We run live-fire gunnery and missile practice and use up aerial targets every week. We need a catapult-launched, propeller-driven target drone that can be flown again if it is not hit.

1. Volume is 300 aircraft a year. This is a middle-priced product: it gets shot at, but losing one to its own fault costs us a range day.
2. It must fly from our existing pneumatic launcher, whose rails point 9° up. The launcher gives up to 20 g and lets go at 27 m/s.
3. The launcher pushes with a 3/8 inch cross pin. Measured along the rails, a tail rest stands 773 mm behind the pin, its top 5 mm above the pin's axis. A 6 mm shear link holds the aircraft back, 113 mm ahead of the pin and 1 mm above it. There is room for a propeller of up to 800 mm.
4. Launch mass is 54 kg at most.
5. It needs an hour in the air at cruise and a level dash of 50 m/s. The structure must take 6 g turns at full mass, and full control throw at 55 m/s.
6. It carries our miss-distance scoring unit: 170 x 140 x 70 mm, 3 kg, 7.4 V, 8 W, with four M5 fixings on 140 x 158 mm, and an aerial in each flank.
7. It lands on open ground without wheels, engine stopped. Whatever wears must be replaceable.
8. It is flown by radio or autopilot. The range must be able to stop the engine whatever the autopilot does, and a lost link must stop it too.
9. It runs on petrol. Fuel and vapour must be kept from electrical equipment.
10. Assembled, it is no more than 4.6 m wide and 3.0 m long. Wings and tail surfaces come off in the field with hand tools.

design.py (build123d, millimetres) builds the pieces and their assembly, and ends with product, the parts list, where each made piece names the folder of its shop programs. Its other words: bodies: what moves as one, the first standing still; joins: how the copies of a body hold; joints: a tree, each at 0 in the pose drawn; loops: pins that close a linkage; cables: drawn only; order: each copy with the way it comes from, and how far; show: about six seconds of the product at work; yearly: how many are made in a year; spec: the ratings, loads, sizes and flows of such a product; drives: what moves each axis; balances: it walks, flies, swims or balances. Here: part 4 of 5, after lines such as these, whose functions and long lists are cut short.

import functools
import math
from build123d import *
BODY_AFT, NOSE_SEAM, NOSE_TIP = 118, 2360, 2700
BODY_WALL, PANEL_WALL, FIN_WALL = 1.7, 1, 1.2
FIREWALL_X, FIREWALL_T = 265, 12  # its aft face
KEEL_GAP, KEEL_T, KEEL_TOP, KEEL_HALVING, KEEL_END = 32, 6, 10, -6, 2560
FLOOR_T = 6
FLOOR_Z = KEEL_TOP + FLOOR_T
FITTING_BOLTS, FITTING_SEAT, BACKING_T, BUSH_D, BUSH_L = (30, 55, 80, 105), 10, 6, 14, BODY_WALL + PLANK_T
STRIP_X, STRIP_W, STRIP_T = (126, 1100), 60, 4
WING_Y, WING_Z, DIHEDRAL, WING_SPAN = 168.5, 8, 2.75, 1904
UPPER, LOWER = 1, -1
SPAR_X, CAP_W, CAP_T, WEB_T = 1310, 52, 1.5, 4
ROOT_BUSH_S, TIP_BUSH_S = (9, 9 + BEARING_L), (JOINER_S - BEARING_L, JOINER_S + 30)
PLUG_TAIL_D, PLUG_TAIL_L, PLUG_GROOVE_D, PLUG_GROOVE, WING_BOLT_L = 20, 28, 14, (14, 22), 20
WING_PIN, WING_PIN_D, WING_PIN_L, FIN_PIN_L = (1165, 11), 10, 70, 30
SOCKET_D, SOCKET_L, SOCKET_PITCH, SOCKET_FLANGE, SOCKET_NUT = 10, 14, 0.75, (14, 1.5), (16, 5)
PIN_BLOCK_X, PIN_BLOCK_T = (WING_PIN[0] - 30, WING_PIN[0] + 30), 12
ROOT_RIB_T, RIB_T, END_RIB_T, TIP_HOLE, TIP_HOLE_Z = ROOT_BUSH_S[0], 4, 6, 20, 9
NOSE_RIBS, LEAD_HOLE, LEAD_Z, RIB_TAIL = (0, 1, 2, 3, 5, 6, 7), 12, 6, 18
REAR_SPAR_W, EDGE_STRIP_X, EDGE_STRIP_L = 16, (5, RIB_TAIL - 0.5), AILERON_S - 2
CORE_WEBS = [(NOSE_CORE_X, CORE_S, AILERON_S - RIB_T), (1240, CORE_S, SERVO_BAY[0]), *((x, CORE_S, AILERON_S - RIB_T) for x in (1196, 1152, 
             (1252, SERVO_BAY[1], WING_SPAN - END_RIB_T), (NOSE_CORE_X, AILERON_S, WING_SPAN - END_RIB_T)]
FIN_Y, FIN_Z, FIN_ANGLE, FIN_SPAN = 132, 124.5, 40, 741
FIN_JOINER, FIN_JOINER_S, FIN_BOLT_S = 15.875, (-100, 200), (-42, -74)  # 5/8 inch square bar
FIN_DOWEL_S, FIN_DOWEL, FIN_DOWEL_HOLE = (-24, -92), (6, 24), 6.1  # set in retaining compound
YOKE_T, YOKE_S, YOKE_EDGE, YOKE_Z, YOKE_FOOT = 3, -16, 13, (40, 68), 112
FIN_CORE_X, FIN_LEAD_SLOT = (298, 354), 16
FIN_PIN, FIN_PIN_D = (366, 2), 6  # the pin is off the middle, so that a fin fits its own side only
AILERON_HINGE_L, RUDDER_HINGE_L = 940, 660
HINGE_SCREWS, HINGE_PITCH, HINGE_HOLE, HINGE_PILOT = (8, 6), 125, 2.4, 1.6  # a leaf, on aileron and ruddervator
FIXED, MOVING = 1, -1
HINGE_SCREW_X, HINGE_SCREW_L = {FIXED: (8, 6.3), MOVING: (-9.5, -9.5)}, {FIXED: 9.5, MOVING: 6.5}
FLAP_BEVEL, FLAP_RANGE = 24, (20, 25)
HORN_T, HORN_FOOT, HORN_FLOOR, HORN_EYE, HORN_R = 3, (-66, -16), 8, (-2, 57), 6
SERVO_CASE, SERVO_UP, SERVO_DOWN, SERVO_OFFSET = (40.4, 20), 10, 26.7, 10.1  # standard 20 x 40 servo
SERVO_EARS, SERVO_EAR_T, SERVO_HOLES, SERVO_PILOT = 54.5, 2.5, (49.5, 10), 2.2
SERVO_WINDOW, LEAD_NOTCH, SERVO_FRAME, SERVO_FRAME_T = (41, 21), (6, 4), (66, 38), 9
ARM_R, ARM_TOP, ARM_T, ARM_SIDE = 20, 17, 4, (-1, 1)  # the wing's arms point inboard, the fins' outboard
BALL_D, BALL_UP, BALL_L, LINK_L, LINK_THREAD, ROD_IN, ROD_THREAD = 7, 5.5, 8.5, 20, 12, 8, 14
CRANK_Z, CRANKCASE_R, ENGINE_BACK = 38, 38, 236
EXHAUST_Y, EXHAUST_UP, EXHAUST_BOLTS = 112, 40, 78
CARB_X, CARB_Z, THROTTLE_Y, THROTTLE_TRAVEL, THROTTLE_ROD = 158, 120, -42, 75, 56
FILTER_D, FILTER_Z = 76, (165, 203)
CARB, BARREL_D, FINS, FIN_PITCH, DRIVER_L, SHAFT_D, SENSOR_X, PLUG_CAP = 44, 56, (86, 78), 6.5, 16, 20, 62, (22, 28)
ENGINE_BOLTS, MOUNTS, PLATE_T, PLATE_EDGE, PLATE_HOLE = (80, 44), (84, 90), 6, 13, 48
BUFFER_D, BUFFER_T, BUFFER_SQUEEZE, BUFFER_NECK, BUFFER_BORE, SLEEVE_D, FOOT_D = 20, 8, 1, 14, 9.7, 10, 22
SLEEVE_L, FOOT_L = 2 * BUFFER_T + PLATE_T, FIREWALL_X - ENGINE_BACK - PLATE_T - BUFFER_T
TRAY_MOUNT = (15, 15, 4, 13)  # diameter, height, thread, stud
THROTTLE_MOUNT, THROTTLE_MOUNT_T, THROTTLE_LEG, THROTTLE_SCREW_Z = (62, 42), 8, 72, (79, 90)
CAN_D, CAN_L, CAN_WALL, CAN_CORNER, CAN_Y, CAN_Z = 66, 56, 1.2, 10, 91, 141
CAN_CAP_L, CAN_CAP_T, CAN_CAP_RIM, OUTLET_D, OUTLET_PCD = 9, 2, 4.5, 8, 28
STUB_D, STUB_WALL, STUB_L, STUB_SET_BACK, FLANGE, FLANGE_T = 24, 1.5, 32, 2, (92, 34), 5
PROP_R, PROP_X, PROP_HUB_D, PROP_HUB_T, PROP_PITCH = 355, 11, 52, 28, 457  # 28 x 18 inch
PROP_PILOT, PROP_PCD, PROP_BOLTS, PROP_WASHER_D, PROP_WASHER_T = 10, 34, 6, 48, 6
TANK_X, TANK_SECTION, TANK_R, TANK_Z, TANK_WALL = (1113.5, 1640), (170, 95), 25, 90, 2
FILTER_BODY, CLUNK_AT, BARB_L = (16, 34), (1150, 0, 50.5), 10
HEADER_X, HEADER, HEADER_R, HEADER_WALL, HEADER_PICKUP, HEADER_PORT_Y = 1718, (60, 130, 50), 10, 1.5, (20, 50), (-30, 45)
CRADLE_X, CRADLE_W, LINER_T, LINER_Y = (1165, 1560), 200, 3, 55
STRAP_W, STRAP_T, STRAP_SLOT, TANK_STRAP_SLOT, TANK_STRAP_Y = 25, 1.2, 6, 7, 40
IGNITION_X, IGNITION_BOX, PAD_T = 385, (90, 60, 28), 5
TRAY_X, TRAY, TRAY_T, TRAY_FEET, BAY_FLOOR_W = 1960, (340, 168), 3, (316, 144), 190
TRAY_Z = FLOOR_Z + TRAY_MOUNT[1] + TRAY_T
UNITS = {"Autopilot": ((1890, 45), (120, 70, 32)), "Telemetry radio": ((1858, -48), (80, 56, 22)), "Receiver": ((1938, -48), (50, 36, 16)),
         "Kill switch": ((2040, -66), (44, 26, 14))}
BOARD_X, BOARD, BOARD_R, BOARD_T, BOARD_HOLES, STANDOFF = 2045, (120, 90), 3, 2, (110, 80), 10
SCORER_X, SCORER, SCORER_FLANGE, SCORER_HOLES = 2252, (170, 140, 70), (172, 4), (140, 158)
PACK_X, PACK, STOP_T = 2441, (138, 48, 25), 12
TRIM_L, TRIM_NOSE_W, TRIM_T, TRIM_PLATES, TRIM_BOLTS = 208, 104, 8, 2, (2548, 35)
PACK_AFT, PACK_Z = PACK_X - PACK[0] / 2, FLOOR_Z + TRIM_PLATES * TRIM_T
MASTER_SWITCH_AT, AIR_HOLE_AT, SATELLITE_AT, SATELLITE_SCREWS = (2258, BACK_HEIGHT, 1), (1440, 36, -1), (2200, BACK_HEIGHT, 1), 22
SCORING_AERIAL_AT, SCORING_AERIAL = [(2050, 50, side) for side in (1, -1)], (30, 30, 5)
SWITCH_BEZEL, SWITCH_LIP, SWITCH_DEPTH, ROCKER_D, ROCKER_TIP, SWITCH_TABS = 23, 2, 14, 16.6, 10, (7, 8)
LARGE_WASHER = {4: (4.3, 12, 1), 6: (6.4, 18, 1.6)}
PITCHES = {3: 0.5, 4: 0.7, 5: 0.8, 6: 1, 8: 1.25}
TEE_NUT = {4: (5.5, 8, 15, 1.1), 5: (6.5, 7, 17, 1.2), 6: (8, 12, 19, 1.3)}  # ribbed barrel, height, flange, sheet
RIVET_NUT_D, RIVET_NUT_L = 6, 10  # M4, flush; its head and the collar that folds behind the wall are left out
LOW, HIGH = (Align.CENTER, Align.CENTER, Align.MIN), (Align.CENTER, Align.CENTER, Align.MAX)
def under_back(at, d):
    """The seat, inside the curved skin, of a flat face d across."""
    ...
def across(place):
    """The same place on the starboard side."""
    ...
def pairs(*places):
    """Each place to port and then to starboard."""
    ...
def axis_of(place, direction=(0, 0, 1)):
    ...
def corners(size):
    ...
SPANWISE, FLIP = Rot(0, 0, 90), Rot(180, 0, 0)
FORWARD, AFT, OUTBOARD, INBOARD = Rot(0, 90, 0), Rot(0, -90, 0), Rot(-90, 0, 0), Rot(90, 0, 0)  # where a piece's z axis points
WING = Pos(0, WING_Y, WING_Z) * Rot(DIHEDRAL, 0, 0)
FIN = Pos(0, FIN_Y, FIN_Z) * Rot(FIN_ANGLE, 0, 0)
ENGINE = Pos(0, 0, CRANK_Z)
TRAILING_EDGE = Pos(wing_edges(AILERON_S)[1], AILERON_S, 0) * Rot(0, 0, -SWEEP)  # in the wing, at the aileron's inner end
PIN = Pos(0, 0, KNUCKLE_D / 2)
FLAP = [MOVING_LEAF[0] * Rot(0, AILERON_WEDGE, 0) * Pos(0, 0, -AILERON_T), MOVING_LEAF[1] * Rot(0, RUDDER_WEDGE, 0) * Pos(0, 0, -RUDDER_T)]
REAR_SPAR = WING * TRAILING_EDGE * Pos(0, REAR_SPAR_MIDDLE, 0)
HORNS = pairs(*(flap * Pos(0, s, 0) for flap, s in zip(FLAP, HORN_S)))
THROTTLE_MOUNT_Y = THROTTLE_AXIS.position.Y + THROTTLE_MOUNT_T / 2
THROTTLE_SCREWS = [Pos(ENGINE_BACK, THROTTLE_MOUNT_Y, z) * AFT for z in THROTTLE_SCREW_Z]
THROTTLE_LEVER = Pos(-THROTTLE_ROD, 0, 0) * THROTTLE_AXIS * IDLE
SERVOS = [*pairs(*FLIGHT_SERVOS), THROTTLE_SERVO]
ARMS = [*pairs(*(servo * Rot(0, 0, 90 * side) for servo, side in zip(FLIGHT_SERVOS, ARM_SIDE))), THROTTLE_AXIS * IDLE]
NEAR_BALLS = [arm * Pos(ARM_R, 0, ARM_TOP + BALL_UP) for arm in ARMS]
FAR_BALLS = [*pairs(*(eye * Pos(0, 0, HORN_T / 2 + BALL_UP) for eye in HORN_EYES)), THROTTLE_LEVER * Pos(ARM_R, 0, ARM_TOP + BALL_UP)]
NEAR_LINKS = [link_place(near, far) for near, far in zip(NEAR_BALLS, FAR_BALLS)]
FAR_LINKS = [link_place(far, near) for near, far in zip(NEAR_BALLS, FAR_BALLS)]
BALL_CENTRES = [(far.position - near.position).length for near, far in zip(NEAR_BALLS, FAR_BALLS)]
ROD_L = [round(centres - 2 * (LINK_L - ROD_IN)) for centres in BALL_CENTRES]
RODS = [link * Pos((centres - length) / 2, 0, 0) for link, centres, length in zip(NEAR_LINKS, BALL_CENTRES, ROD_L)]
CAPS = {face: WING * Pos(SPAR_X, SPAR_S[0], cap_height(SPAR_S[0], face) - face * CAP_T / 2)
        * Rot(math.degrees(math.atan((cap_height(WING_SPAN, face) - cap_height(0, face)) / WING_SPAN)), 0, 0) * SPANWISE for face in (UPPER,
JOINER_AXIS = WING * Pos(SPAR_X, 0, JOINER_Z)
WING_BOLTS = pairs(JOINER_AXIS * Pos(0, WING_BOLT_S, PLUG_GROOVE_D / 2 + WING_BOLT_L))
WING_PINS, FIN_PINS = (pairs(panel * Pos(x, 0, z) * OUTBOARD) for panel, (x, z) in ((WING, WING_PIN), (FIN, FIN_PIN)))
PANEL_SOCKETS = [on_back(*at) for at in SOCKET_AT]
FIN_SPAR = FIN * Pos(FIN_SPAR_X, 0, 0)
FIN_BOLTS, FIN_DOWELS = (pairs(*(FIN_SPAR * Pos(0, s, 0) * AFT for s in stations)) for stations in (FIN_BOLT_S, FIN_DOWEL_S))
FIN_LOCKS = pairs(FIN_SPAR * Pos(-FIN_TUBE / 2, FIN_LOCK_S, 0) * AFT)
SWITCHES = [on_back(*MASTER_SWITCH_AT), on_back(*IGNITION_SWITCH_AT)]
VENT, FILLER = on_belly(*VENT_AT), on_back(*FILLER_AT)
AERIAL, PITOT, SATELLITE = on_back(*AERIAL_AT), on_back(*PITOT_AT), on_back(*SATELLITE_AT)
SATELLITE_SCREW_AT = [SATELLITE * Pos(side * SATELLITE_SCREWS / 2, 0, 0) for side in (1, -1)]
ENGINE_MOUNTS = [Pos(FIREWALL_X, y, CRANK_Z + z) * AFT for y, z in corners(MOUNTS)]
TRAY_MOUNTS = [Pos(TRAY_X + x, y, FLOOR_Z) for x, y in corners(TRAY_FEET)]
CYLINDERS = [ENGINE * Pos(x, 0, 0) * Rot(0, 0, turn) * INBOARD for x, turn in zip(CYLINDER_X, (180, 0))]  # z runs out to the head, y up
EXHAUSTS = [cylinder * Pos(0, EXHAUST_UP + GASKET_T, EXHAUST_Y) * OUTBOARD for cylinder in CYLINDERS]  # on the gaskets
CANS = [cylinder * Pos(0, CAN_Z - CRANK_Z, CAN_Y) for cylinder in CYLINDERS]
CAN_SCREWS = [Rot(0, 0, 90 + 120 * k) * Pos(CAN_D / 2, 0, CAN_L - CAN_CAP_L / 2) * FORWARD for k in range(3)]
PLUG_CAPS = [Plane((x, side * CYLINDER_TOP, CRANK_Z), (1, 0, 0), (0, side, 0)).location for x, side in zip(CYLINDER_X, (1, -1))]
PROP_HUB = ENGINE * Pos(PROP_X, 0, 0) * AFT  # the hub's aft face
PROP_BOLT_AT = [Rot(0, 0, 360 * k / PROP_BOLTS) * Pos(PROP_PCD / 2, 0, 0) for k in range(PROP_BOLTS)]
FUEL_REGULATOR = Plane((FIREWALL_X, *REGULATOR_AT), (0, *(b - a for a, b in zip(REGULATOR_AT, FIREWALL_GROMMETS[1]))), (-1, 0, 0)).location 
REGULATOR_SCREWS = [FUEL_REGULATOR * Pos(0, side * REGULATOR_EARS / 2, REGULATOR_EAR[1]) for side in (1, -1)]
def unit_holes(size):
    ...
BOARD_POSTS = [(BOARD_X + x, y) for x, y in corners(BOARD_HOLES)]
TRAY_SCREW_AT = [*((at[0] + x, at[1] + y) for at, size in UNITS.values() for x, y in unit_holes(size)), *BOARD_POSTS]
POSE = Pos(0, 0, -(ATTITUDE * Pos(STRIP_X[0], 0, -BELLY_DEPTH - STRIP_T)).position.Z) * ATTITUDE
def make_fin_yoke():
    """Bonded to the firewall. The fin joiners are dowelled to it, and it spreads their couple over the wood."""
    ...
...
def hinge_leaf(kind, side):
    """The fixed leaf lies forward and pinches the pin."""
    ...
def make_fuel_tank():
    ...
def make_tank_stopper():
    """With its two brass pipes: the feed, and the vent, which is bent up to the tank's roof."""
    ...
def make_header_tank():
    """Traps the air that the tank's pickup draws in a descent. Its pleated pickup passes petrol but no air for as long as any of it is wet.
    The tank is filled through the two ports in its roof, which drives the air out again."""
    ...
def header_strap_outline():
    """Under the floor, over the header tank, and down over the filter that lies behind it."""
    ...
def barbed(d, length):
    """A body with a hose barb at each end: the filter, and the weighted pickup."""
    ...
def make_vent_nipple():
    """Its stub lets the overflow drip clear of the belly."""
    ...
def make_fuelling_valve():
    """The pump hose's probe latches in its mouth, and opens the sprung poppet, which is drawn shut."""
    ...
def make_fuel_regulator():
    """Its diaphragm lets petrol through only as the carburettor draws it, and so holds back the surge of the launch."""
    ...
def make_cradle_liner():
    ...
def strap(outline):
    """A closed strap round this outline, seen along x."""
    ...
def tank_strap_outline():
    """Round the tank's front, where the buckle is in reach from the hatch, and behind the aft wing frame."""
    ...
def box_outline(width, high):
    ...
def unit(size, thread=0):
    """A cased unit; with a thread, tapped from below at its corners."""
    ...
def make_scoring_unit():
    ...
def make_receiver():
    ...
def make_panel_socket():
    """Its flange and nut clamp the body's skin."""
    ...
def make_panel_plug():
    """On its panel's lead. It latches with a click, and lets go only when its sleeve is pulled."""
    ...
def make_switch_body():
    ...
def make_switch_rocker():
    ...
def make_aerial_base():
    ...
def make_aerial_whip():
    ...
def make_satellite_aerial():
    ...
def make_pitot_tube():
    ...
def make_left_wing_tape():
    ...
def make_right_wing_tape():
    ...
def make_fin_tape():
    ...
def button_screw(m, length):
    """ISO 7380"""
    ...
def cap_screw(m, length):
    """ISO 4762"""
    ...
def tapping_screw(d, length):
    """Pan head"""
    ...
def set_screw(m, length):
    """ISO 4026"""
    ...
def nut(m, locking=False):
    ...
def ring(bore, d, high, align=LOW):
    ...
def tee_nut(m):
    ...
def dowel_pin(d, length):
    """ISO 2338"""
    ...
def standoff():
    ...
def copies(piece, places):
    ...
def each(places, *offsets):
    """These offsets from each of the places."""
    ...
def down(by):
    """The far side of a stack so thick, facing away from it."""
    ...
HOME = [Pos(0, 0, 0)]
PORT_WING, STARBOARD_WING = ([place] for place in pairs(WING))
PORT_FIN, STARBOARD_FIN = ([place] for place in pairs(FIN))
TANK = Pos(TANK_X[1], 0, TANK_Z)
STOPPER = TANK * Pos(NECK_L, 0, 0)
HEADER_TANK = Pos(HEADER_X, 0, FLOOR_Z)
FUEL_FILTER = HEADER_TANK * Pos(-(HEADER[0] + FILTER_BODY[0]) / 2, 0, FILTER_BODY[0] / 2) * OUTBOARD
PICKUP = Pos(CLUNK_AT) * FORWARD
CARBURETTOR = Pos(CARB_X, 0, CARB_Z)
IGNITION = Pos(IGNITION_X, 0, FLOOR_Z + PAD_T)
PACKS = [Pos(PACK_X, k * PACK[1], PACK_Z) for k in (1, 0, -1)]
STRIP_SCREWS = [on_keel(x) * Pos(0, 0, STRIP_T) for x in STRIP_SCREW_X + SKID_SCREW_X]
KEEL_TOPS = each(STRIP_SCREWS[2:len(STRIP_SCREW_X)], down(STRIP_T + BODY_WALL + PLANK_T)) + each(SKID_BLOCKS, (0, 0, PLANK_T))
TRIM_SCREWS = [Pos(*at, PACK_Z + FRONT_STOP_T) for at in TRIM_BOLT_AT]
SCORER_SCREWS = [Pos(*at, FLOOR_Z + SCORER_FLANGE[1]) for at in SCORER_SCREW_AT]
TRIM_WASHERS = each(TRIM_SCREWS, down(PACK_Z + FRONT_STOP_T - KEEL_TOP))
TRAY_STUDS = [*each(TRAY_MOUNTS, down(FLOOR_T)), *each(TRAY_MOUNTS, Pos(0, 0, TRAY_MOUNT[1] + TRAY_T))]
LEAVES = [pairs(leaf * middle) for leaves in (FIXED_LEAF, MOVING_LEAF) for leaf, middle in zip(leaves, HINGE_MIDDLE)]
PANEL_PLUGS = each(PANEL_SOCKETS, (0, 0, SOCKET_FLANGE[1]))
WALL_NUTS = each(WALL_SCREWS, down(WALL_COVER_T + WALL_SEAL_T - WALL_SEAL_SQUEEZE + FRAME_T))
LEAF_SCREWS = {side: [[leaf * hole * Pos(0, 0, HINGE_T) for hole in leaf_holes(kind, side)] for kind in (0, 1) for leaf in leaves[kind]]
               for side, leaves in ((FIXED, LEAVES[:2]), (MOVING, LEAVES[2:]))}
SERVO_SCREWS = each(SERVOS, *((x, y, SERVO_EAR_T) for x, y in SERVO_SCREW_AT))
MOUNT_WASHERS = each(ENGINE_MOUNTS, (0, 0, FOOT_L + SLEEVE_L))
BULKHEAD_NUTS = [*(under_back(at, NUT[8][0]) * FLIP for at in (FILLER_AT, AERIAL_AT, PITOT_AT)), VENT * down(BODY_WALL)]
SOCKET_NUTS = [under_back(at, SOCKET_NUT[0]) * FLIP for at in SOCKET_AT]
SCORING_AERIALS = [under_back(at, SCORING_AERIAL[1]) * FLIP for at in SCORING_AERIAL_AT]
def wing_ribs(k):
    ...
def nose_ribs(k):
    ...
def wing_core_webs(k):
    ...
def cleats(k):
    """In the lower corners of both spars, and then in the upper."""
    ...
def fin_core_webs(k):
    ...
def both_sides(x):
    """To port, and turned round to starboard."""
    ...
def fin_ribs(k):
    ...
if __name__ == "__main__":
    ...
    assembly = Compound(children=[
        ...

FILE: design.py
        *copies(ring(4, RIVET_NUT_D, RIVET_NUT_L, HIGH), each(STRIP_SCREWS[:2], (0, 0, -STRIP_T - BODY_WALL))),  # Rivet nut
        *copies(tee_nut(4), KEEL_TOPS + WALL_NUTS),  # Tee nut M4
        *copies(ring(*LARGE_WASHER[4]), TRAY_STUDS[:4]),  # Washer M4
        *copies(nut(4, True), [*each(TRAY_STUDS[:4], (0, 0, LARGE_WASHER[4][2])), *TRAY_STUDS[4:]]),  # Lock nut M4
        # Wings
        *copies(make_left_upper_wing_skin(), PORT_WING),  # Left upper wing skin
        *copies(make_left_lower_wing_skin(), PORT_WING),  # Left lower wing skin
        *copies(make_right_upper_wing_skin(), STARBOARD_WING),  # Right upper wing skin
        *copies(make_right_lower_wing_skin(), STARBOARD_WING),  # Right lower wing skin
        *copies(make_root_rib(), pairs(WING * Pos(0, ROOT_RIB_T / 2, 0))),  # Root rib
        *copies(make_wing_pin_block(), pairs(WING * Pos(0, ROOT_RIB_T + PIN_BLOCK_T / 2, 0))),  # Wing pin block
        *wing_ribs(0),  # Wing rib A
        *wing_ribs(1),  # Wing rib B
        *wing_ribs(2),  # Wing rib C
        *wing_ribs(3),  # Wing rib D
        *wing_ribs(4),  # Wing rib E
        *wing_ribs(5),  # Wing rib F
        *wing_ribs(6),  # Wing rib G
        *wing_ribs(7),  # Wing rib H
        *nose_ribs(0),  # Nose rib A
        *nose_ribs(1),  # Nose rib B
        *nose_ribs(2),  # Nose rib C
        *nose_ribs(3),  # Nose rib D
        *nose_ribs(5),  # Nose rib F
        *nose_ribs(6),  # Nose rib G
        *nose_ribs(7),  # Nose rib H
        *wing_core_webs(0),  # Wing core web A
        *wing_core_webs(1),  # Wing core web B
        *wing_core_webs(2),  # Wing core web C
        *wing_core_webs(3),  # Wing core web D
        *wing_core_webs(4),  # Wing core web E
        *wing_core_webs(5),  # Wing core web F
        *wing_core_webs(6),  # Wing core web G
        *copies(make_tip_rib(), pairs(WING * Pos(0, WING_SPAN - END_RIB_T / 2, 0))),  # Tip rib
        *copies(make_spar_web(), pairs(*(WING * Pos(SPAR_X + side * (CAP_W - WEB_T) / 2, 0, 0) * SPANWISE for side in (1, -1)))),  # Spar web
        *copies(make_lower_spar_cap(), pairs(CAPS[LOWER])),  # Lower spar cap
        *copies(make_upper_spar_cap(), pairs(CAPS[UPPER])),  # Upper spar cap
        *copies(make_inner_spar_cleat(), cleats(0)),  # Inner spar cleat
        *copies(make_outer_spar_cleat(), cleats(1)),  # Outer spar cleat
        *copies(make_root_bush(), pairs(JOINER_AXIS * Pos(0, ROOT_BUSH_S[0], 0) * SPANWISE)),  # Root bush
        *copies(make_tip_bush(), pairs(JOINER_AXIS * Pos(0, TIP_BUSH_S[0], 0) * SPANWISE)),  # Tip bush
        *copies(make_rear_spar(), pairs(REAR_SPAR)),  # Rear spar
        *copies(make_trailing_edge_strip(), pairs(WING * TRAILING_EDGE * Pos(0, -EDGE_STRIP_L / 2, 0))),  # Trailing edge strip
        *copies(make_left_wing_tape(), PORT_WING),  # Left wing tape
        *copies(make_right_wing_tape(), STARBOARD_WING),  # Right wing tape
        *copies(make_servo_plate(), each(SERVOS[:2], (-SERVO_OFFSET, 0, -SERVO_FRAME_T))),  # Servo plate
        *copies(dowel_pin(WING_PIN_D, WING_PIN_L), each(WING_PINS, (0, 0, ROOT_RIB_T + PIN_BLOCK_T - WING_PIN_L))),  # Wing pin
        *copies(set_screw(6, WING_BOLT_L), WING_BOLTS),  # Wing bolt, nylon patch
        *copies(make_panel_plug(), PANEL_PLUGS),  # Panel plug
        *copies(make_panel_socket(), PANEL_SOCKETS),  # Panel socket
        *copies(nut(SOCKET_D), SOCKET_NUTS),  # Socket nut
        # Fins
        *copies(make_left_inner_fin_skin(), PORT_FIN),  # Left inner fin skin
        *copies(make_left_outer_fin_skin(), PORT_FIN),  # Left outer fin skin
        *copies(make_right_inner_fin_skin(), STARBOARD_FIN),  # Right inner fin skin
        *copies(make_right_outer_fin_skin(), STARBOARD_FIN),  # Right outer fin skin
        *copies(make_left_fin_fairing(), PORT_FIN),  # Left fin fairing
        *copies(make_right_fin_fairing(), STARBOARD_FIN),  # Right fin fairing
        *copies(make_fin_root_rib(), pairs(FIN * Pos(0, END_RIB_T / 2, 0))),  # Fin root rib
        *fin_ribs(0),  # Fin rib A
        *fin_ribs(1),  # Fin rib B
        *fin_core_webs(0),  # Fin core web A
        *fin_core_webs(1),  # Fin core web B
        *copies(make_fin_tape(), [FIN, across(FIN) * FLIP]),  # Fin tape
        *copies(make_fin_tip_rib(), pairs(FIN * Pos(0, FIN_SPAN - END_RIB_T / 2, 0))),  # Fin tip rib
        *copies(make_fin_spar(), pairs(FIN_SPAR * SPANWISE)),  # Fin spar
        *copies(make_fin_hinge_strip(), pairs(FIN_STRIP)),  # Fin hinge strip
        *copies(make_fin_joiner(), pairs(FIN_SPAR * SPANWISE)),  # Fin joiner
        *copies(make_fin_yoke(), [Pos(FIREWALL_X - YOKE_T, 0, 0)]),  # Fin yoke
        *copies(dowel_pin(*FIN_DOWEL), each(FIN_DOWELS, (0, 0, FIN_JOINER / 2 - FIN_DOWEL[1]))),  # Fin dowel
        *copies(button_screw(6, 30), each(FIN_BOLTS, (0, 0, FIN_JOINER / 2))),  # Fin joiner bolt, thread lock
        *copies(tee_nut(6), [*each(FIN_BOLTS, down(FIN_JOINER / 2 + YOKE_T + FIREWALL_T)), *each(ENGINE_MOUNTS, down(FIREWALL_T))]),  # Tee nut M6
        *copies(button_screw(4, 16), FIN_LOCKS),  # Fin lock screw, nylon patch
        *copies(dowel_pin(FIN_PIN_D, FIN_PIN_L), each(FIN_PINS, (0, 0, 2 * END_RIB_T - FIN_PIN_L))),  # Fin pin
        # Controls
        *copies(make_left_aileron(), pairs(FLAP[0])[:1]),  # Left aileron
        *copies(make_right_aileron(), pairs(FLAP[0])[1:]),  # Right aileron
        *copies(make_left_ruddervator(), pairs(FLAP[1])[:1]),  # Left ruddervator
        *copies(make_right_ruddervator(), pairs(FLAP[1])[1:]),  # Right ruddervator
        *copies(hinge_leaf(0, FIXED), LEAVES[0]),  # Aileron hinge fixed leaf
        *copies(hinge_leaf(1, FIXED), LEAVES[1]),  # Ruddervator hinge fixed leaf
        *copies(hinge_leaf(0, MOVING), LEAVES[2]),  # Aileron hinge moving leaf
        *copies(hinge_leaf(1, MOVING), LEAVES[3]),  # Ruddervator hinge moving leaf
        *copies(tapping_screw(2.2, HINGE_SCREW_L[FIXED]), sum(LEAF_SCREWS[FIXED], [])),  # Fixed leaf screw
        *copies(tapping_screw(2.2, HINGE_SCREW_L[MOVING]), sum(LEAF_SCREWS[MOVING], [])),  # Moving leaf screw
        *copies(make_control_horn(), HORNS),  # Control horn
        *copies(make_servo_frame(), each(SERVOS[:4], (-SERVO_OFFSET, 0, 0))),  # Servo frame
        *copies(make_throttle_servo_mount(), [Pos(0, THROTTLE_MOUNT_Y, 0)]),  # Throttle servo mount
        *copies(button_screw(4, 16), THROTTLE_SCREWS),  # Throttle mount screw, thread lock
        *copies(make_servo_case(), SERVOS),  # Servo case
        *copies(make_servo_arm(), ARMS),  # Servo arm
        *copies(tapping_screw(2.9, 9.5), SERVO_SCREWS[:-4]),  # Servo screw
        *copies(button_screw(3, 10), SERVO_SCREWS[-4:]),  # Throttle servo screw, thread lock
        *copies(make_link_ball(), NEAR_BALLS + FAR_BALLS),  # Link ball
        *copies(make_link_socket(), NEAR_LINKS + FAR_LINKS),  # Link socket
        *copies(nut(3), each(NEAR_LINKS + FAR_LINKS, Pos(LINK_L, 0, 0) * FORWARD)),  # Jam nut
        *copies(button_screw(3, 12), each(NEAR_BALLS + FAR_BALLS[4:], (0, 0, BALL_L - BALL_UP))),  # Arm screw, thread lock
        *copies(button_screw(3, 16), each(FAR_BALLS[:4], (0, 0, BALL_L - BALL_UP))),  # Horn screw
        *copies(nut(3, True), each(FAR_BALLS[:4], down(BALL_UP + HORN_T))),  # Lock nut M3
        *copies(make_aileron_pushrod(), RODS[:2]),  # Aileron pushrod
        *copies(make_ruddervator_pushrod(), RODS[2:4]),  # Ruddervator pushrod
        *copies(make_throttle_pushrod(), RODS[4:]),  # Throttle pushrod
        # Engine
        *copies(make_crankcase(), [ENGINE]),  # Engine crankcase
        *copies(make_engine_cylinder(), CYLINDERS),  # Engine cylinder
        *copies(make_spark_plug_cap(), PLUG_CAPS),  # Spark plug cap
        *copies(make_spark_plug_boot(), PLUG_CAPS),  # Spark plug boot
        *copies(make_carburettor(), [CARBURETTOR]),  # Carburettor
        *copies(make_throttle_lever(), [THROTTLE_LEVER]),  # Throttle lever
        *copies(make_air_filter(), [Pos(CARB_X, 0, FILTER_Z[0])]),  # Air filter
        *copies(make_crankshaft(), [PROP_HUB]),  # Crankshaft
        *copies(make_propeller(), [PROP_HUB]),  # Propeller
        *copies(make_propeller_washer(), [PROP_HUB]),  # Propeller washer
        *copies(cap_screw(5, 45), each([PROP_HUB * Pos(0, 0, PROP_WASHER_T)], *PROP_BOLT_AT)),  # Propeller bolt, thread lock
        *copies(make_engine_plate(), [ENGINE * Pos(ENGINE_BACK, 0, 0)]),  # Engine plate
        *copies(cap_screw(6, 16), [ENGINE * Pos(ENGINE_BACK + PLATE_T, y, z) * FORWARD for y, z in corners(ENGINE_BOLTS)]),  # Engine bolt, thread lock
        *copies(make_engine_stand_off(), ENGINE_MOUNTS),  # Engine stand-off
        *copies(make_engine_mount_rubber(), each(ENGINE_MOUNTS, Pos(0, 0, FOOT_L + BUFFER_T) * FLIP, (0, 0, FOOT_L + BUFFER_T + PLATE_T))),  # Engine mount rubber
        *copies(cap_screw(6, 50), each(MOUNT_WASHERS, (0, 0, LARGE_WASHER[6][2]))),  # Engine mount bolt, thread lock
        *copies(make_shroud_barrier(), HOME),  # Shroud heat barrier
        *copies(make_belly_barrier(), both_sides((BODY_AFT + FIREWALL_X) / 2)),  # Belly heat barrier
        *copies(ring(*LARGE_WASHER[6]), TRIM_WASHERS + MOUNT_WASHERS),  # Washer M6
        *copies(nut(6, True), each(TRIM_WASHERS, (0, 0, LARGE_WASHER[6][2]))),  # Lock nut M6
        *copies(make_exhaust_gasket(), EXHAUSTS),  # Exhaust gasket
        *copies(make_silencer_can(), CANS),  # Silencer can
        *copies(make_silencer_cap(), CANS),  # Silencer cap
        *copies(make_silencer_stub(), each(EXHAUSTS, (0, 0, STUB_SET_BACK))),  # Silencer stub
        *copies(make_silencer_flange(), EXHAUSTS),  # Silencer flange
        *copies(button_screw(3, 6), each(CANS, *CAN_SCREWS)),  # Silencer cap screw, thread lock
        *copies(cap_screw(5, 16), each(EXHAUSTS, *((side * EXHAUST_BOLTS / 2, 0, FLANGE_T) for side in (1, -1)))),  # Silencer bolt, thread lock
        *copies(unit(IGNITION_BOX), [IGNITION]),  # Ignition unit
        *copies(make_ignition_pad(), [Pos(IGNITION_X, 0, FLOOR_Z)]),  # Ignition pad
        *copies(strap(box_outline(IGNITION_BOX[0], FLOOR_T + PAD_T + IGNITION_BOX[2])), [Pos(IGNITION_X, 0, KEEL_TOP) * SPANWISE]),  # Ignition strap
        # Fuel system
        *copies(make_fuel_tank(), [TANK]),  # Fuel tank
        *copies(make_tank_stopper(), [STOPPER]),  # Tank stopper
        *copies(barbed(12, 20), [PICKUP]),  # Fuel pickup
        *copies(make_header_tank(), [HEADER_TANK]),  # Header tank
        *copies(strap(header_strap_outline()), [Pos(HEADER_X, 0, KEEL_TOP) * SPANWISE]),  # Header strap
        *copies(barbed(*FILTER_BODY), [FUEL_FILTER]),  # Fuel filter
        *copies(make_fuel_regulator(), [FUEL_REGULATOR]),  # Fuel regulator
        *copies(tapping_screw(2.9, 13), REGULATOR_SCREWS),  # Regulator screw
        *copies(make_vent_nipple(), [VENT]),  # Fuel nipple
        *copies(make_fuelling_valve(), [FILLER]),  # Fuelling valve
        *copies(make_cradle_liner(), [place * Pos(0, 0, TANK_Z) for x in CRADLE_X for place in both_sides(x)]),  # Cradle liner
        *copies(make_tank_pad(), [Pos(TANK_X[0], 0, TANK_Z) * AFT]),  # Tank pad
        *copies(strap(tank_strap_outline()), [TANK * Pos(0, side * TANK_STRAP_Y, 0) * SPANWISE for side in (1, -1)]),  # Tank strap
        # Electrics and payload
        *copies(make_equipment_tray(), [Pos(TRAY_X, 0, TRAY_Z - TRAY_T)]),  # Equipment tray
        *copies(rubber_mount_plate(*TRAY_MOUNT), each(TRAY_MOUNTS, Pos(0, 0, 0), Pos(0, 0, TRAY_MOUNT[1]) * FLIP)),  # Tray mount stud
        *copies(rubber_mount_body(*TRAY_MOUNT), TRAY_MOUNTS),  # Tray mount rubber

        *copies(unit(UNITS["Autopilot"][1], 3), [Pos(*UNITS["Autopilot"][0], TRAY_Z)]),  # Autopilot
        *copies(unit(UNITS["Telemetry radio"][1], 3), [Pos(*UNITS["Telemetry radio"][0], TRAY_Z)]),  # Telemetry radio
        *copies(make_receiver(), [Pos(*UNITS["Receiver"][0], TRAY_Z)]),  # Receiver
        *copies(unit(UNITS["Kill switch"][1], 3), [Pos(*UNITS["Kill switch"][0], TRAY_Z)]),  # Kill switch
        *copies(make_power_board(), [Pos(BOARD_X, 0, TRAY_Z + STANDOFF)]),  # Power board
        *copies(standoff(), [Pos(*at, TRAY_Z) for at in BOARD_POSTS]),  # Standoff
        *copies(button_screw(3, 8), [Pos(*at, TRAY_Z) * down(TRAY_T) for at in TRAY_SCREW_AT]),  # Tray screw, nylon patch
        *copies(button_screw(3, 6), [*(Pos(*at, TRAY_Z + STANDOFF + BOARD_T) for at in BOARD_POSTS), *SATELLITE_SCREW_AT]),  # Screw M3, nylon patch
        *copies(make_scoring_unit(), [Pos(SCORER_X, 0, FLOOR_Z)]),  # Scoring unit
        *copies(unit(SCORING_AERIAL), SCORING_AERIALS),  # Scoring aerial
        *copies(tee_nut(5), each(SCORER_SCREWS, down(SCORER_FLANGE[1] + FLOOR_T))),  # Tee nut M5
        *copies(button_screw(5, 12), SCORER_SCREWS),  # Scoring unit screw, nylon patch
        *copies(make_trim_plate(), [Pos(0, 0, FLOOR_Z + k * TRIM_T) for k in range(TRIM_PLATES)]),  # Trim plate
        *copies(make_front_battery_stop(), [Pos(0, 0, PACK_Z)]),  # Front battery stop
        *copies(cap_screw(6, 45), TRIM_SCREWS),  # Trim bolt
        *copies(unit(PACK), PACKS),  # Battery pack
        *copies(strap(box_outline(3 * PACK[1], PACK_Z + PACK[2] - KEEL_TOP)), [Pos(PACK_X, 0, KEEL_TOP)]),  # Battery strap
        *copies(make_switch_body(), SWITCHES),  # Switch body
        *copies(make_switch_rocker(), SWITCHES),  # Switch rocker
        *copies(make_aerial_base(), [AERIAL]),  # Aerial base
        *copies(make_aerial_whip(), [AERIAL]),  # Aerial whip
        *copies(make_satellite_aerial(), [under_back(SATELLITE_AT, 18)]),  # Satellite aerial
        *copies(make_pitot_tube(), [PITOT]),  # Pitot tube
        *copies(nut(8), BULKHEAD_NUTS),  # Bulkhead nut
    ])


# ---------------------------------------------------------------- Product

def at(place, point=(0, 0, 0)):
    return [round(v, 3) for v in (POSE * place * Pos(point)).position]


def way(place, direction=(0, 0, 1), length=1):
    return [round(v * length, 5) for v in axis_of(POSE * place, direction)]


def n(name, *numbers):
    """Copies by number; with none, the first."""
    return [f"{name}-{k}" for k in numbers or (1,)]


def upto(name, last, first=1):
    return n(name, *range(first, last + 1))


def male(m, start, end):
    return {"male": True, "d": m, "pitch": PITCHES[m], "from": list(start), "to": list(end)}


def tapped(m, place, depth):
    return {"male": False, "d": m, "pitch": PITCHES[m], "from": list(place.position), "to": list((place * Pos(0, 0, -depth)).position)}


def made(names, material, finish, **more):
    return {name: {"folder": name.lower().replace(" ", "_").replace("-", "_"), "material": material, "finish": finish, **more} for name in names.split(", ")}


def bought(name, material, finish, grams, **more):
    return {"bought": name, "material": material, "finish": finish, "grams": grams, **more}


def unit_threads(size, m):
    return [tapped(m, Pos(*xy) * FLIP, 3 * m) for xy in unit_holes(size)]


def rod_threads(length):
    return [male(3, (0, 0, 0), (ROD_THREAD, 0, 0)), male(3, (length, 0, 0), (length - ROD_THREAD, 0, 0))]


UP, FORE, PORT, O = (0, 0, 1), (1, 0, 0), (0, 1, 0), HOME[0]
WHITE, ORANGE, RED_ORANGE, YELLOW_ORANGE = "white paint", "#f07f24 paint", "#e8531c paint", "#f0a040 paint"
TWIN = "petrol aero motor, air-cooled opposed twin two-stroke engine 150 cm3, 12.5 kW at 7500 rpm, with carburettor, air filter and Hall sensor"
SCREENED_CAP = "screened spark plug cap, sold crimped on the ignition unit's lead"
SERVO = "brushless digital servo 20 x 40 with magnetic encoder and metal arm, 5 N m, 7.4 V, IP54"
ROCKER = "sealed rocker switch, round 20 mm, on-off, 6 A"
WHIP = "whip aerial 900 MHz on a bulkhead base"
BALL_LINK = "ball link M3 with stand-off ball"
TANK_SET = "petrol tank 7.5 litres with stopper and weighted pickup"
LETTERS = "ABCDEFGH"
RIBS, FRONT_RIBS = [f"Wing rib {letter}" for letter in LETTERS], [f"Nose rib {LETTERS[k]}" for k in NOSE_RIBS]
WING_CORES, FIN_CORES = ([f"{panel} core web {letter}" for letter in LETTERS[:len(webs)]] for panel, webs in (("Wing", CORE_WEBS), ("Fin", FIN_CORE_X)))
CURVED_CHINES = [f"{side} {bay} chine strip" for bay in ("bay", "nose") for side in ("Left", "Right")]
ARM_TAP = [tapped(3, Pos(ARM_R, 0, ARM_TOP), ARM_T)]
BULKHEAD = [male(8, (0, 0, 0), (0, 0, -8))]

PIECES = {
    **made("Belly shell, Upper shell, Hatch, Tail hatch, Left upper wing skin, Left lower wing skin, Right upper wing skin, Right lower wing skin, "
           "Left inner fin skin, Left outer fin skin, Right inner fin skin, Right outer fin skin", "PET", WHITE),
    **made("Nose cap", "PET", ORANGE),
    **made("Hatch rail, Tail hatch rail", "PET", WHITE),
    **made("Nose spigot", "PBT-GF30", WHITE),
    **made(f"Nose lip, Nose tongue, {', '.join(CURVED_CHINES)}, Left fin fairing, Right fin fairing", "PA12", "white plastic"),
    **made("Chin skid", "PA12", "dark grey plastic"),
    **made(", ".join(WING_CORES + FIN_CORES), "foam", "#d8cfa8 foam"),  # rigid PVC foam, 60 kg/m3
    **made("Firewall, Frame, Hatch frame, Bay frame, Aft wing frame, Front wing frame, Tank cradle, Skid block, Joiner saddle, Keel web, Keel plank, Tail floor, Header floor, Bay floor, Nose floor, "
           f"Battery stop, Root rib, Wing pin block, {', '.join(RIBS + FRONT_RIBS)}, Spar web, Servo plate, Fin root rib, Fin rib A, Fin rib B", "plywood", "plywood"),
    **made("Tip rib, Fin tip rib", "plywood", "#d8d6d0 paint"),
    **made("Servo frame", "plywood", "black paint"),
    **made("Rear spar, Trailing edge strip, Inner spar cleat, Outer spar cleat, Aft chine strip, Middle chine strip", "spruce", "spruce"),
    **made("Fin hinge strip", "spruce", "dark grey paint"),
    **made("Left aileron, Right aileron", "cedar", YELLOW_ORANGE),
    **made("Left ruddervator, Right ruddervator", "cedar", RED_ORANGE),
    **made("Control horn", "phenolic laminate", RED_ORANGE),
    **made("Equipment tray", "phenolic laminate", "#6b4226 plastic"),
    **made("Lower spar cap, Upper spar cap", "aluminium 7075-T6", "aluminium"),
    **made("Fin joiner", "aluminium 7075-T6", "aluminium", threads=[tapped(4, FIN_LOCK * Pos(0, 0, FIN_JOINER / 2), FIN_JOINER)]),
    **made("Fin spar, Fin yoke, Tail keel, Root bush, Joiner plug, Engine plate, Engine stand-off, Propeller washer", "aluminium 6061-T6", "aluminium"),
    **made("Tip bush", "aluminium 6061-T6", "aluminium", threads=[tapped(6, TIP_BUSH_TAP, TIP_BUSH_TAP.position.Z - TIP_BUSH_HOLE / 2)]),
    **made("Throttle servo mount", "aluminium 6061-T6", "aluminium", threads=[
        *(tapped(4, place, THROTTLE_LEG_W) for place in THROTTLE_LEG_TAPS),
        *(tapped(3, Pos(THROTTLE_WINDOW_X + x, -THROTTLE_MOUNT_T / 2, CARB_Z + z) * INBOARD, THROTTLE_MOUNT_T) for x, z in corners(SERVO_HOLES))]),
    **made("Silencer can, Silencer stub, Silencer flange, Tank bay cover", "aluminium 5052-H32", "aluminium"),
    **made("Silencer cap", "aluminium 6061-T6", "black paint", threads=[tapped(3, p, CAN_WALL + CAN_CAP_RIM) for p in CAN_SCREWS]),  # heat-resisting silicone paint
    **made("Wing joiner", "alloy steel 42CrMo4", "zinc steel"),
    **made("Launch fitting, Launch bush", "steel C45", "zinc steel"),
    **made("Launch backing plate", "mild steel S235", "zinc steel", threads=[tapped(6, Pos(x, 0, BACKING_T), BACKING_T) for x in FITTING_BOLTS]),
    **made("Trim plate, Front battery stop", "mild steel S235", "zinc steel"),
    **made("Aileron pushrod", "stainless steel 304", "stainless steel", threads=rod_threads(ROD_L[0])),
    **made("Ruddervator pushrod", "stainless steel 304", "stainless steel", threads=rod_threads(ROD_L[2])),
    **made("Throttle pushrod", "stainless steel 304", "stainless steel", threads=rod_threads(ROD_L[4])),
    **made("Wear strip", "HDPE", "white plastic"),
    **made("Ignition pad, Tank pad, Tank bay seal", "foam", "dark grey foam"),
    **made("Power board", "FR4", "green"),
    # The engine's pistons, rods, bearings and seals come with it, and are not drawn
    "Engine crankcase": bought(TWIN, "aluminium", "#6e6a5e paint", 1850, threads=[tapped(6, Pos(ENGINE_BACK, y, z) * FORWARD, 14) for y, z in corners(ENGINE_BOLTS)]),
    "Engine cylinder": bought(TWIN, "aluminium", "#6e6a5e paint", 640, threads=[tapped(5, Pos(side * EXHAUST_BOLTS / 2, EXHAUST_UP, EXHAUST_Y) * OUTBOARD, 12) for side in (1, -1)]),
    "Spark plug cap": bought(SCREENED_CAP, "stainless steel", "#4a3a38 paint", 41.5),
    "Spark plug boot": bought(SCREENED_CAP, "silicone", "black", 3.5),
    "Carburettor": bought(TWIN, "aluminium", "#45484a paint", 220),
    "Throttle lever": bought(TWIN, "steel", "zinc steel", 18, threads=ARM_TAP),
    "Air filter": bought(TWIN, "polyurethane foam on a PA6 cage", "black plastic", 45),
    "Crankshaft": bought(TWIN, "steel", "aluminium", 400, threads=[tapped(5, p * Pos(0, 0, -PROP_HUB_T), DRIVER_L) for p in PROP_BOLT_AT]),
    "Propeller": bought("wooden two-blade pusher propeller 28 x 18 inch", "beech", "#5a4034 paint", 230),
    "Exhaust gasket": bought("exhaust gasket 1 mm for the engine's flange", "graphite", "black", 3),
    "Ignition unit": bought("twin electronic ignition unit 7.4 V 1 A", "aluminium", "aluminium", 190),
    "Engine mount rubber": bought("half of a two-piece through-bolt mount 20 x 9, neck 14, for a 10 sleeve, 55 Shore A", "rubber FKM", "black", 4.4),
    **{f"{place} heat barrier": bought("self-adhesive aluminised glass-cloth heat barrier 1 mm, 540 C, cut to size", "aluminised glass cloth", "aluminium", grams, flexible=True)
       for place, grams in (("Shroud", 10), ("Belly", 20))},
    "Tray mount stud": bought("rubber buffer mount 15 x 15 M4, two studs 13 mm", "zinc steel", "zinc steel", 3.3, threads=[male(4, (0, 0, 0), (0, 0, -TRAY_MOUNT[3]))]),
    "Tray mount rubber": bought("rubber buffer mount 15 x 15 M4, two studs 13 mm", "rubber CR", "black", 2.4),
    "Servo case": bought(SERVO, "aluminium", "black plastic", 72),
    "Servo arm": bought(SERVO, "aluminium", "#2b3a48 paint", 7, threads=ARM_TAP),
    "Link socket": bought(BALL_LINK, "PA6-GF30", "black plastic", 1, threads=[tapped(3, Pos(LINK_L, 0, 0) * FORWARD, LINK_THREAD)]),
    "Link ball": bought(BALL_LINK, "steel", "zinc steel", 1.4),
    **{f"{surface} hinge {leaf} leaf": bought(f"piano hinge 25 x 0.8, {length} long, aluminium, drilled {HINGE_HOLE} at {HINGE_PITCH} centres", "aluminium", "#55585c paint", round(length * 0.04))
       for surface, length in (("Aileron", AILERON_HINGE_L), ("Ruddervator", RUDDER_HINGE_L)) for leaf in ("fixed", "moving")},
    "Fuel tank": bought(TANK_SET, "HDPE", "#e8e6dc plastic", 520),
    "Tank stopper": bought(TANK_SET, "rubber FKM", "black", 45),
    "Fuel pickup": bought(TANK_SET, "brass", "brass", 18),
    "Header tank": bought("air-trap header tank for petrol, 0.3 litre, with pleated pickup, 4 mm hose", "HDPE", "#e8e6dc plastic", 70),
    "Fuel filter": bought("in-line petrol filter for 4 mm hose", "aluminium", "aluminium", 12),
    "Fuel nipple": bought("bulkhead vent nipple M8 with stub, for 4 mm hose", "brass", "brass", 8, threads=BULKHEAD),
    "Fuelling valve": bought("self-closing bulkhead fuelling valve M8 for petrol, 4 mm hose, with latching probe", "brass", "chrome", 12, threads=BULKHEAD),
    "Fuel regulator": bought("demand regulator for petrol, 3 bar in, 4 mm hose, with two ears", "aluminium", "aluminium", 40),
    "Cradle liner": bought("self-adhesive foam strip 9 x 3", "foam", "dark grey foam", 1),
    **{name: bought(f"hook-and-loop strap 25 x {length}", "nylon webbing", "black", length // 40, flexible=True) for name, length in (("Battery strap", 500), ("Ignition strap", 300), ("Header strap", 300))},
    "Tank strap": bought("cam-buckle strap 25 x 1400, 1.2 kN", "nylon webbing", "black", 45, flexible=True),
    **{name: bought("glass-fibre seam tape 50 mm, bedded in adhesive and painted", "glass cloth", WHITE, grams, flexible=True) for name, grams in (("Left wing tape", 30), ("Right wing tape", 30), ("Fin tape", 10))},
    "Hatch tape": bought("adhesive tape 48 mm", "PVC", "white plastic", 6, flexible=True),
    "Autopilot": bought("autopilot with inertial, pressure, airspeed and satellite sensors, 5 V 3 W", "aluminium", "dark grey paint", 260, threads=unit_threads(UNITS["Autopilot"][1], 3)),
    "Telemetry radio": bought("telemetry radio 900 MHz, 5 V 1 W", "aluminium", "aluminium", 110, threads=unit_threads(UNITS["Telemetry radio"][1], 3)),
    # The receiver and the satellite aerial have brass inserts in their plastic cases
    "Receiver": bought("radio control receiver with failsafe and stub aerial, 5 V 0.3 W", "ABS", "black plastic", 30, threads=unit_threads(UNITS["Receiver"][1], 3)),
    "Kill switch": bought("opto-isolated radio kill switch 7.4 V 3 A, closed only while it gets the receiver's run pulse", "aluminium", "red paint", 22, threads=unit_threads(UNITS["Kill switch"][1], 3)),
    "Scoring unit": bought("miss-distance scoring unit 7.4 V 8 W", "aluminium", "#5c6648 paint", 3000),
    "Scoring aerial": bought("self-adhesive radar patch aerial 30 x 30", "ABS", "black plastic", 10),
    "Battery pack": bought("lithium battery pack 7.4 V 5 Ah 20C with 40 A protection board, thermistor and balance plug", "lithium polymer in ABS", "#24406e plastic", 300),
    "Switch body": bought(ROCKER, "PA6", "black plastic", 4.1),
    "Switch rocker": bought(ROCKER, "PC", "black plastic", 1.6),
    "Aerial base": bought(WHIP, "brass", "black plastic", 18, threads=[male(8, (0, 0, 0), (0, 0, -12))]),
    "Aerial whip": bought(WHIP, "steel wire in PVC", "#e6d030 plastic", 10),
    "Satellite aerial": bought("satellite navigation patch aerial 36 x 36", "ABS", "black plastic", 35, threads=[tapped(3, Pos(side * SATELLITE_SCREWS / 2, 0, 0), 9) for side in (1, -1)]),
    "Pitot tube": bought("pitot tube 5 x 110 with bulkhead foot M8", "aluminium", "aluminium", 9, threads=BULKHEAD),
    "Panel plug": bought("keyed push-pull latching cable plug 10 mm, three-pole, 8 A", "PA6", "black plastic", 4),
    "Panel socket": bought("keyed push-pull bulkhead socket M10 x 0.75, three-pole, 8 A", "PA6", "black plastic", 3,
                           threads=[{"male": True, "d": SOCKET_D, "pitch": SOCKET_PITCH, "from": [0, 0, 0], "to": [0, 0, -SOCKET_L]}]),
    "Louvre": bought("snap-in louvre for a 25 mm hole", "PA6", "white plastic", 2),
    "Split grommet": bought("split rubber grommet 36 x 6", "rubber NBR", "black", 6),
    "Grommet": bought("ribbed rubber sleeve grommet 20 x 15", "rubber NBR", "black", 1.6),
    "Rivet nut": bought("blind rivet nut M4, flush head, sheet 0.5-3, steel", "zinc steel", "zinc steel", 1.1, threads=[tapped(4, O, RIVET_NUT_L)]),
    "Standoff": bought("brass hexagon pillar M3 x 10, tapped through", "brass", "brass", 1.76, threads=[tapped(3, Pos(0, 0, STANDOFF), STANDOFF)]),
    **{f"Tee nut M{m}": bought(f"knock-in flange nut M{m} x {high} with a knurled barrel, steel", "mild steel", "zinc steel", m - 2, threads=[tapped(m, Pos(0, 0, t), high)]) for m, (_, high, _, t) in TEE_NUT.items()},
    **{f"Washer M{m}": bought(f"large or penny washer ISO7093 M{m}, {d} x {t}, zinc steel", "mild steel", "zinc steel", round((d * d - m * m) * t / 165, 1)) for m, (_, d, t) in LARGE_WASHER.items()},
    # Screws that touch plastics or come out in service have a nylon patch. The silencers take a high-temperature lock; the bulkhead nuts are set in sealant.
    **{name: {"bought": size} for name, size in {
        "Insert": "INSERT M4x4", "Cover screw, nylon patch": "ISO7380 M4x8", "Launch bolt, thread lock": "ISO4762 M6x30", "Strip screw, nylon patch": "ISO10642 M4x20",
        "Wing pin": "ISO2338 10x70", "Wing bolt, nylon patch": "ISO4026 M6x20", "Fin joiner bolt, thread lock": "ISO7380 M6x30",
        "Fin lock screw, nylon patch": "ISO7380 M4x16", "Fin pin": "ISO2338 6x30", "Servo screw": "TAPPING 2.9x9.5", "Jam nut": "ISO4032 M3",
        "Arm screw, thread lock": "ISO7380 M3x12", "Horn screw": "ISO7380 M3x16", "Lock nut M3": "ISO10511 M3", "Lock nut M4": "ISO10511 M4", "Lock nut M6": "ISO7040 M6",
        "Propeller bolt, thread lock": "ISO4762 M5x45", "Engine bolt, thread lock": "ISO4762 M6x16", "Silencer cap screw, thread lock": "ISO7380 M3x6",
        "Silencer bolt, thread lock": "ISO4762 M5x16", "Tray screw, nylon patch": "ISO7380 M3x8", "Screw M3, nylon patch": "ISO7380 M3x6",
        "Scoring unit screw, nylon patch": "ISO7380 M5x12", "Trim bolt": "ISO4762 M6x45", "Bulkhead nut": "ISO4035 M8", "Fin dowel": "ISO2338 6x24",
        "Fixed leaf screw": "TAPPING 2.2x9.5", "Moving leaf screw": "TAPPING 2.2x6.5", "Engine mount bolt, thread lock": "ISO4762 M6x50",
        "Throttle mount screw, thread lock": "ISO7380 M4x16", "Throttle servo screw, thread lock": "ISO7380 M3x10",
        "Socket nut": "ISO4035 M10x0.75", "Tank bay screw, nylon patch": "ISO7380 M4x12", "Regulator screw": "TAPPING 2.9x13"}.items()},
}

# Linkages 1 to 5: the ailerons, the ruddervators and the throttle. Ball links 1 to 5 sit on the servos, 6 to 10 at the far ends.
SURFACES = ["left aileron", "right aileron", "left ruddervator", "right ruddervator"]
CONTROLS = [*SURFACES, "throttle"]
HINGES = [*(leaf * PIN for leaf in LEAVES[0] + LEAVES[1])]


def servo_range(k):
    """The servo's angles at the two ends of its surface's travel."""
    def turned(ball, about, turn):
        return (about * turn * about.inverse() * ball).position

    def angle(deflection):
        far = turned(FAR_BALLS[k - 1], HINGES[k - 1], Rot(0, deflection, 0))
        return min((a / 2 for a in range(-120, 121)), key=lambda a: abs((far - turned(NEAR_BALLS[k - 1], SERVOS[k - 1], Rot(0, 0, a))).length - BALL_CENTRES[k - 1]))
    return sorted(angle(side * FLAP_RANGE[k > 2]) for side in (1, -1))


def leaf(k, which):
    return f"{'Aileron' if k <= 2 else 'Ruddervator'} hinge {which} leaf-{2 - k % 2}"


def leaf_screws(k, which):
    counts = [count for count in HINGE_SCREWS for _ in (1, 2)]
    return upto(f"{which.capitalize()} leaf screw", sum(counts[:k]), sum(counts[:k - 1]) + 1)


def pushrod_copy(k):
    return f"{('Aileron', 'Ruddervator', 'Throttle')[(k - 1) // 2]} pushrod-{2 - k % 2}"


BODIES = {"airframe": n("Belly shell"), "propeller": [*n("Crankshaft"), *n("Propeller"), *n("Propeller washer"), *upto("Propeller bolt, thread lock", PROP_BOLTS)],
          "throttle": [*n("Throttle lever"), *n("Link ball", 10), *n("Arm screw, thread lock", 6)], "master switch": n("Switch rocker", 1), "ignition switch": n("Switch rocker", 2)}
JOINTS = [{"name": "propeller", "type": "hinge", "on": "airframe", "moves": "propeller", "at": at(PROP_HUB), "axis": way(O, FORE)},
          {"name": "throttle", "type": "hinge", "on": "airframe", "moves": "throttle", "at": at(THROTTLE_LEVER), "axis": way(THROTTLE_LEVER), "range": [0, THROTTLE_TRAVEL]},
          *({"name": name, "type": "hinge", "on": "airframe", "moves": name, "at": at(place), "axis": way(place, (-1, 0, 0)), "range": [0, 2 * ROCKER_TIP],
             "holds_by": [f"Switch body-{k}", f"Switch rocker-{k}"]} for k, (name, place) in enumerate(zip(("master switch", "ignition switch"), SWITCHES), 1))]
LOOPS, DRIVES = [], [{"joint": "propeller", "by": ["Engine crankcase-1", "Crankshaft-1"], "rated": 16, "peak": 20, "speed": 45000}]
for k, name in enumerate(CONTROLS, 1):
    servo, near, far = SERVOS[k - 1], NEAR_LINKS[k - 1], FAR_LINKS[k - 1]
    BODIES[f"{name} arm"] = [*n("Servo arm", k), *n("Link ball", k), *n("Arm screw, thread lock", k)]
    BODIES[f"{name} rod"] = [pushrod_copy(k), *n("Link socket", k, k + 5), *n("Jam nut", k, k + 5)]
    JOINTS += [{"name": f"{name} servo", "type": "hinge", "on": "airframe", "moves": f"{name} arm", "at": at(servo), "axis": way(servo),
                "range": servo_range(k) if name in SURFACES else [0, THROTTLE_TRAVEL]},
               {"name": f"{name} link", "type": "ball", "on": f"{name} arm", "moves": f"{name} rod", "at": at(near), "axis": way(near)}]
    LOOPS.append({"between": [f"{name} rod", name], "at": at(far), "type": "ball"})
    DRIVES.append({"joint": f"{name} servo", "by": [f"Servo case-{k}", f"Servo arm-{k}"], "rated": 1.6, "peak": 5, "speed": 430})
    if name in SURFACES:
        BODIES[name] = [*n(name.capitalize()), leaf(k, "moving"), *leaf_screws(k, "moving"), *n("Control horn", k), *n("Link ball", k + 5), *n("Horn screw", k), *n("Lock nut M3", k)]
        JOINTS.append({"name": name, "type": "hinge", "on": "airframe", "moves": name, "at": at(HINGES[k - 1]), "axis": way(HINGES[k - 1], PORT), "range": [-FLAP_RANGE[k > 2], FLAP_RANGE[k > 2]]})


def ribs_of_fin(k):
    return [*n("Fin root rib", k), *n("Fin rib A", k, k + 2), *n("Fin rib B", k), *n("Fin tip rib", k)]


def cleats_of_wing(k, face):
    first = k + 4 * (face == UPPER)
    return [*n("Inner spar cleat", first, first + 2), *n("Outer spar cleat", first, first + 2)]


def joined(how, firsts, seconds):
    return [[a, b, how] for a in firsts for b in seconds]


def paired(how, firsts, seconds):
    return [[a, b, how] for a, b in zip(firsts, seconds, strict=True)]


SHELLS, WEBS = [*n("Belly shell"), *n("Upper shell")], upto("Keel web", 2)
WING_FRAMES = [*n("Aft wing frame"), *n("Front wing frame")]
CRADLES, CHINES = upto("Tank cradle", 2), [*upto("Aft chine strip", 2), *upto("Middle chine strip", 2), *(f"{name}-1" for name in CURVED_CHINES)]
FRAMES = [*n("Firewall"), *upto("Frame", 2), *n("Hatch frame"), *WING_FRAMES, *n("Bay frame"), *CRADLES]
INSERT_HOSTS = [*n("Hatch rail", 1) * 4, *n("Hatch rail", 2) * 4, *n("Tail hatch rail", 1, 1, 2, 2), *n("Nose spigot") * 5]
GROMMET_HOSTS = [*n("Firewall") * 2, *n("Frame", 1, 1, 2, 2), *n("Hatch frame") * 2, *n("Aft wing frame") * 2, *n("Front wing frame") * 3]
JOINS = [
    *joined("glue", SHELLS[:1], [SHELLS[1], *WEBS, *n("Keel plank"), *n("Tail keel"), *n("Nose lip"), *upto("Belly heat barrier", 2)]), *joined("glue", SHELLS, FRAMES + CHINES),
    *joined("glue", WEBS, [*FRAMES, *n("Keel plank"), *n("Tail keel"), *upto("Skid block", 4), *n("Tail floor"), *n("Header floor"), *n("Bay floor"), *n("Nose floor")]),
    *joined("glue", n("Firewall"), [*n("Tail keel"), *n("Fin yoke")]), ["Nose tongue-1", "Nose cap-1", "glue"],
    *joined("glue", upto("Fin dowel", 4), n("Fin yoke")), *paired("glue", upto("Fin dowel", 4), upto("Fin joiner", 2) * 2),
    *joined("glue", upto("Joiner saddle", 2), [*WING_FRAMES, *n("Wing joiner")]),
    *joined("glue", SHELLS[1:], [*upto("Hatch rail", 2), *upto("Tail hatch rail", 2), *n("Nose spigot"), *n("Left fin fairing"), *n("Right fin fairing"),
                                 *n("Shroud heat barrier"), *upto("Scoring aerial", 2)]),
    *joined("glue", upto("Hatch tape", 2), [SHELLS[1], *n("Hatch")]), *joined("glue", upto("Launch bush", 4), n("Keel plank")),
    *paired("glue", [*n("Battery stop"), *n("Ignition pad"), *n("Tank pad"), *n("Tank bay seal")], [*n("Nose floor"), *n("Tail floor"), *n("Aft wing frame"), *n("Hatch frame")]),
    *paired("glue", upto("Cradle liner", 4), n("Tank cradle", 1, 1, 2, 2)),
    *paired("snap", upto("Panel plug", 4), upto("Panel socket", 4)), *paired("snap", upto("Louvre", 4), [SHELLS[1]] * 2 + [SHELLS[0]] * 2),
    *paired("press", upto("Spark plug boot", 2), upto("Engine cylinder", 2)), *joined("press", upto("Split grommet", 2), n("Firewall")),
    *paired("press", upto("Insert", len(INSERT_HOSTS)), INSERT_HOSTS),  # the knurled inserts are pushed in hot
    *paired("press", upto("Grommet", len(GROMMET_HOSTS)), GROMMET_HOSTS),
    # The knurls stand proud of the barrels as drawn, and bite into the wood
    *paired("press", upto("Tee nut M4", 15), [*n("Keel plank") * 5, *upto("Skid block", 4), *n("Hatch frame") * 6]),
    *joined("press", upto("Tee nut M5", 4), n("Nose floor")), *joined("press", upto("Tee nut M6", 8), n("Firewall")),
    *joined("crimp", upto("Rivet nut", 2), n("Tail keel")),
    *joined("glue", upto("Joiner plug", 2), n("Wing joiner")), *joined("snap", upto("Switch body", 2), SHELLS[1:]),
    # The straps are pulled tight through their eyes and buckles, which are not drawn
    *joined("tie", upto("Tank strap", 2), [*n("Fuel tank"), *n("Aft wing frame")]), *joined("tie", n("Battery strap"), [*upto("Battery pack", 3), *n("Nose floor")]),
    *joined("tie", n("Ignition strap"), [*n("Ignition unit"), *n("Tail floor")]), *joined("tie", n("Header strap"), [*n("Header tank"), *n("Fuel filter"), *n("Header floor")]),
    *paired("weld", upto("Silencer stub", 2) * 2, [*upto("Silencer can", 2), *upto("Silencer flange", 2)]),
    *(join for k, name in enumerate(SURFACES, 1) for join in joined("glue", n(name.capitalize()), [leaf(k, "moving"), *n("Control horn", k)])),
]
for k, side in enumerate(("Left", "Right"), 1):
    skins, ribs, webs = [*n(f"{side} lower wing skin"), *n(f"{side} upper wing skin")], [f"{rib}-{k}" for rib in RIBS], n("Spar web", k, k + 2)
    caps, ends = [*n("Lower spar cap", k), *n("Upper spar cap", k)], [*n("Root rib", k), *n("Tip rib", k)]
    fin_skins = [*n(f"{side} outer fin skin"), *n(f"{side} inner fin skin")]
    noses, bushes = [f"{rib}-{k}" for rib in FRONT_RIBS], [*n("Root bush", k), *n("Tip bush", k)]
    JOINS += [[*skins, "glue"], *joined("glue", skins, [*ribs, *noses, *ends, *(f"{name}-{k}" for name in (*WING_CORES, "Rear spar", "Trailing edge strip")), *n(f"{side} wing tape")]),
              *paired("glue", skins, caps), *joined("glue", webs, [*caps, *ends, *bushes]), *joined("glue", caps, bushes), *joined("glue", webs[:1], noses), *joined("glue", webs[1:], ribs),
              *joined("glue", fin_skins, [f"{name}-{k}" for name in (*FIN_CORES, "Fin tape")]), *joined("glue", ends[:1], n("Wing pin", k)),
              *paired("glue", cleats_of_wing(k, LOWER) + cleats_of_wing(k, UPPER), caps[:1] * 4 + caps[1:] * 4),
              *paired("glue", cleats_of_wing(k, LOWER) + cleats_of_wing(k, UPPER), webs[::-1] * 4),
              *joined("glue", n("Wing pin block", k), [ends[0], *skins, *n("Wing pin", k)]),
              *joined("glue", n("Servo plate", k), [*ribs[4:6], *n("Servo frame", k)]), [leaf(k, "fixed"), skins[1], "glue"],
              [*fin_skins, "glue"], *joined("glue", [*fin_skins, *n("Fin spar", k)], [*ribs_of_fin(k), *n("Fin hinge strip", k)]), *joined("glue", fin_skins, n("Fin spar", k)),
              *joined("glue", n("Fin root rib", k), n("Fin pin", k)), *joined("glue", fin_skins[1:], [leaf(k + 2, "fixed"), *n("Servo frame", k + 2)])]


def put(names, place=None, direction=UP, travel=150):
    return {"put": names, "from": way(place, direction), "travel": travel} if place is not None else {"put": names}


def put_each(names, places, travel=60):
    return [put([name], place, UP, travel) for name, place in zip(names, places, strict=True)]


def put_by(names, *moves):
    return {"put": names, "path": [way(O, move) for move in moves]}


def group(name, *steps):
    return {"group": name, "steps": list(steps)}


def linkage_steps(k):
    """The rod is made up on the bench, then its balls are screwed to the arm and the horn."""
    near, far, name = NEAR_LINKS[k - 1], FAR_LINKS[k - 1], f"{CONTROLS[k - 1]} rod"
    far_screw = n("Horn screw", k) if k < 5 else n("Arm screw, thread lock", 6)
    return [group(name, put([pushrod_copy(k)]), put(n("Jam nut", k), near, (-1, 0, 0), 30), put(n("Jam nut", k + 5), far, (-1, 0, 0), 30),
                  put([*n("Link socket", k), *n("Link ball", k)], near, (-1, 0, 0), 30), put([*n("Link socket", k + 5), *n("Link ball", k + 5)], far, (-1, 0, 0), 30)),
            put([f"@{name}"], SERVOS[k - 1], UP, 80),
            *put_each([*n("Arm screw, thread lock", k), *far_screw], [NEAR_BALLS[k - 1], FAR_BALLS[k - 1]], 20), *put_each(n("Lock nut M3", k), [FAR_BALLS[k - 1] * FLIP], 20)[:k < 5]]


def servo_steps(k):
    screws = upto("Servo screw", 4 * k, 4 * k - 3) if k < 5 else upto("Throttle servo screw, thread lock", 4)
    return [put([*n("Servo case", k), *n("Servo arm", k)], SERVOS[k - 1], UP, 60), put(screws, SERVOS[k - 1], UP, 40)]


def surface_steps(k, panel):
    name = SURFACES[k - 1]
    return [group(name, put(n(name.capitalize())), put([leaf(k, "fixed"), leaf(k, "moving")], panel), put(leaf_screws(k, "moving"), LEAF_SCREWS[MOVING][k - 1][0], UP, 20),
                  put(n("Control horn", k), HORNS[k - 1])), put([f"@{name}"], panel, (-1, 0, 0.4)), put(leaf_screws(k, "fixed"), LEAF_SCREWS[FIXED][k - 1][0], UP, 20),
            put(n("Servo frame", k), panel), *servo_steps(k), *linkage_steps(k)]


def wing_steps(k):
    side, wing, inward = ("Left", "Right")[k - 1], pairs(WING)[k - 1], (0, 2 * k - 3, 0)
    layers = [["Lower spar cap"], ["Root bush", "Tip bush"], [*RIBS, *FRONT_RIBS, "Root rib", "Tip rib"], WING_CORES, ["Upper spar cap", "Rear spar", "Trailing edge strip", "Servo plate", "Wing pin block"]]
    steps = [put([f"{name}-{k}" for name in layer], wing) for layer in layers]
    return group(f"{side.lower()} wing", put(n(f"{side} lower wing skin")), *steps[:2], put(n("Spar web", k, k + 2), wing),
                 *(put(cleats_of_wing(k, face), wing) for face in (LOWER, UPPER)), *steps[2:],
                 put(n("Wing pin", k), wing, inward, 60), put(n(f"{side} upper wing skin"), wing), put(n(f"{side} wing tape"), wing, FORE, 40), *surface_steps(k, wing))
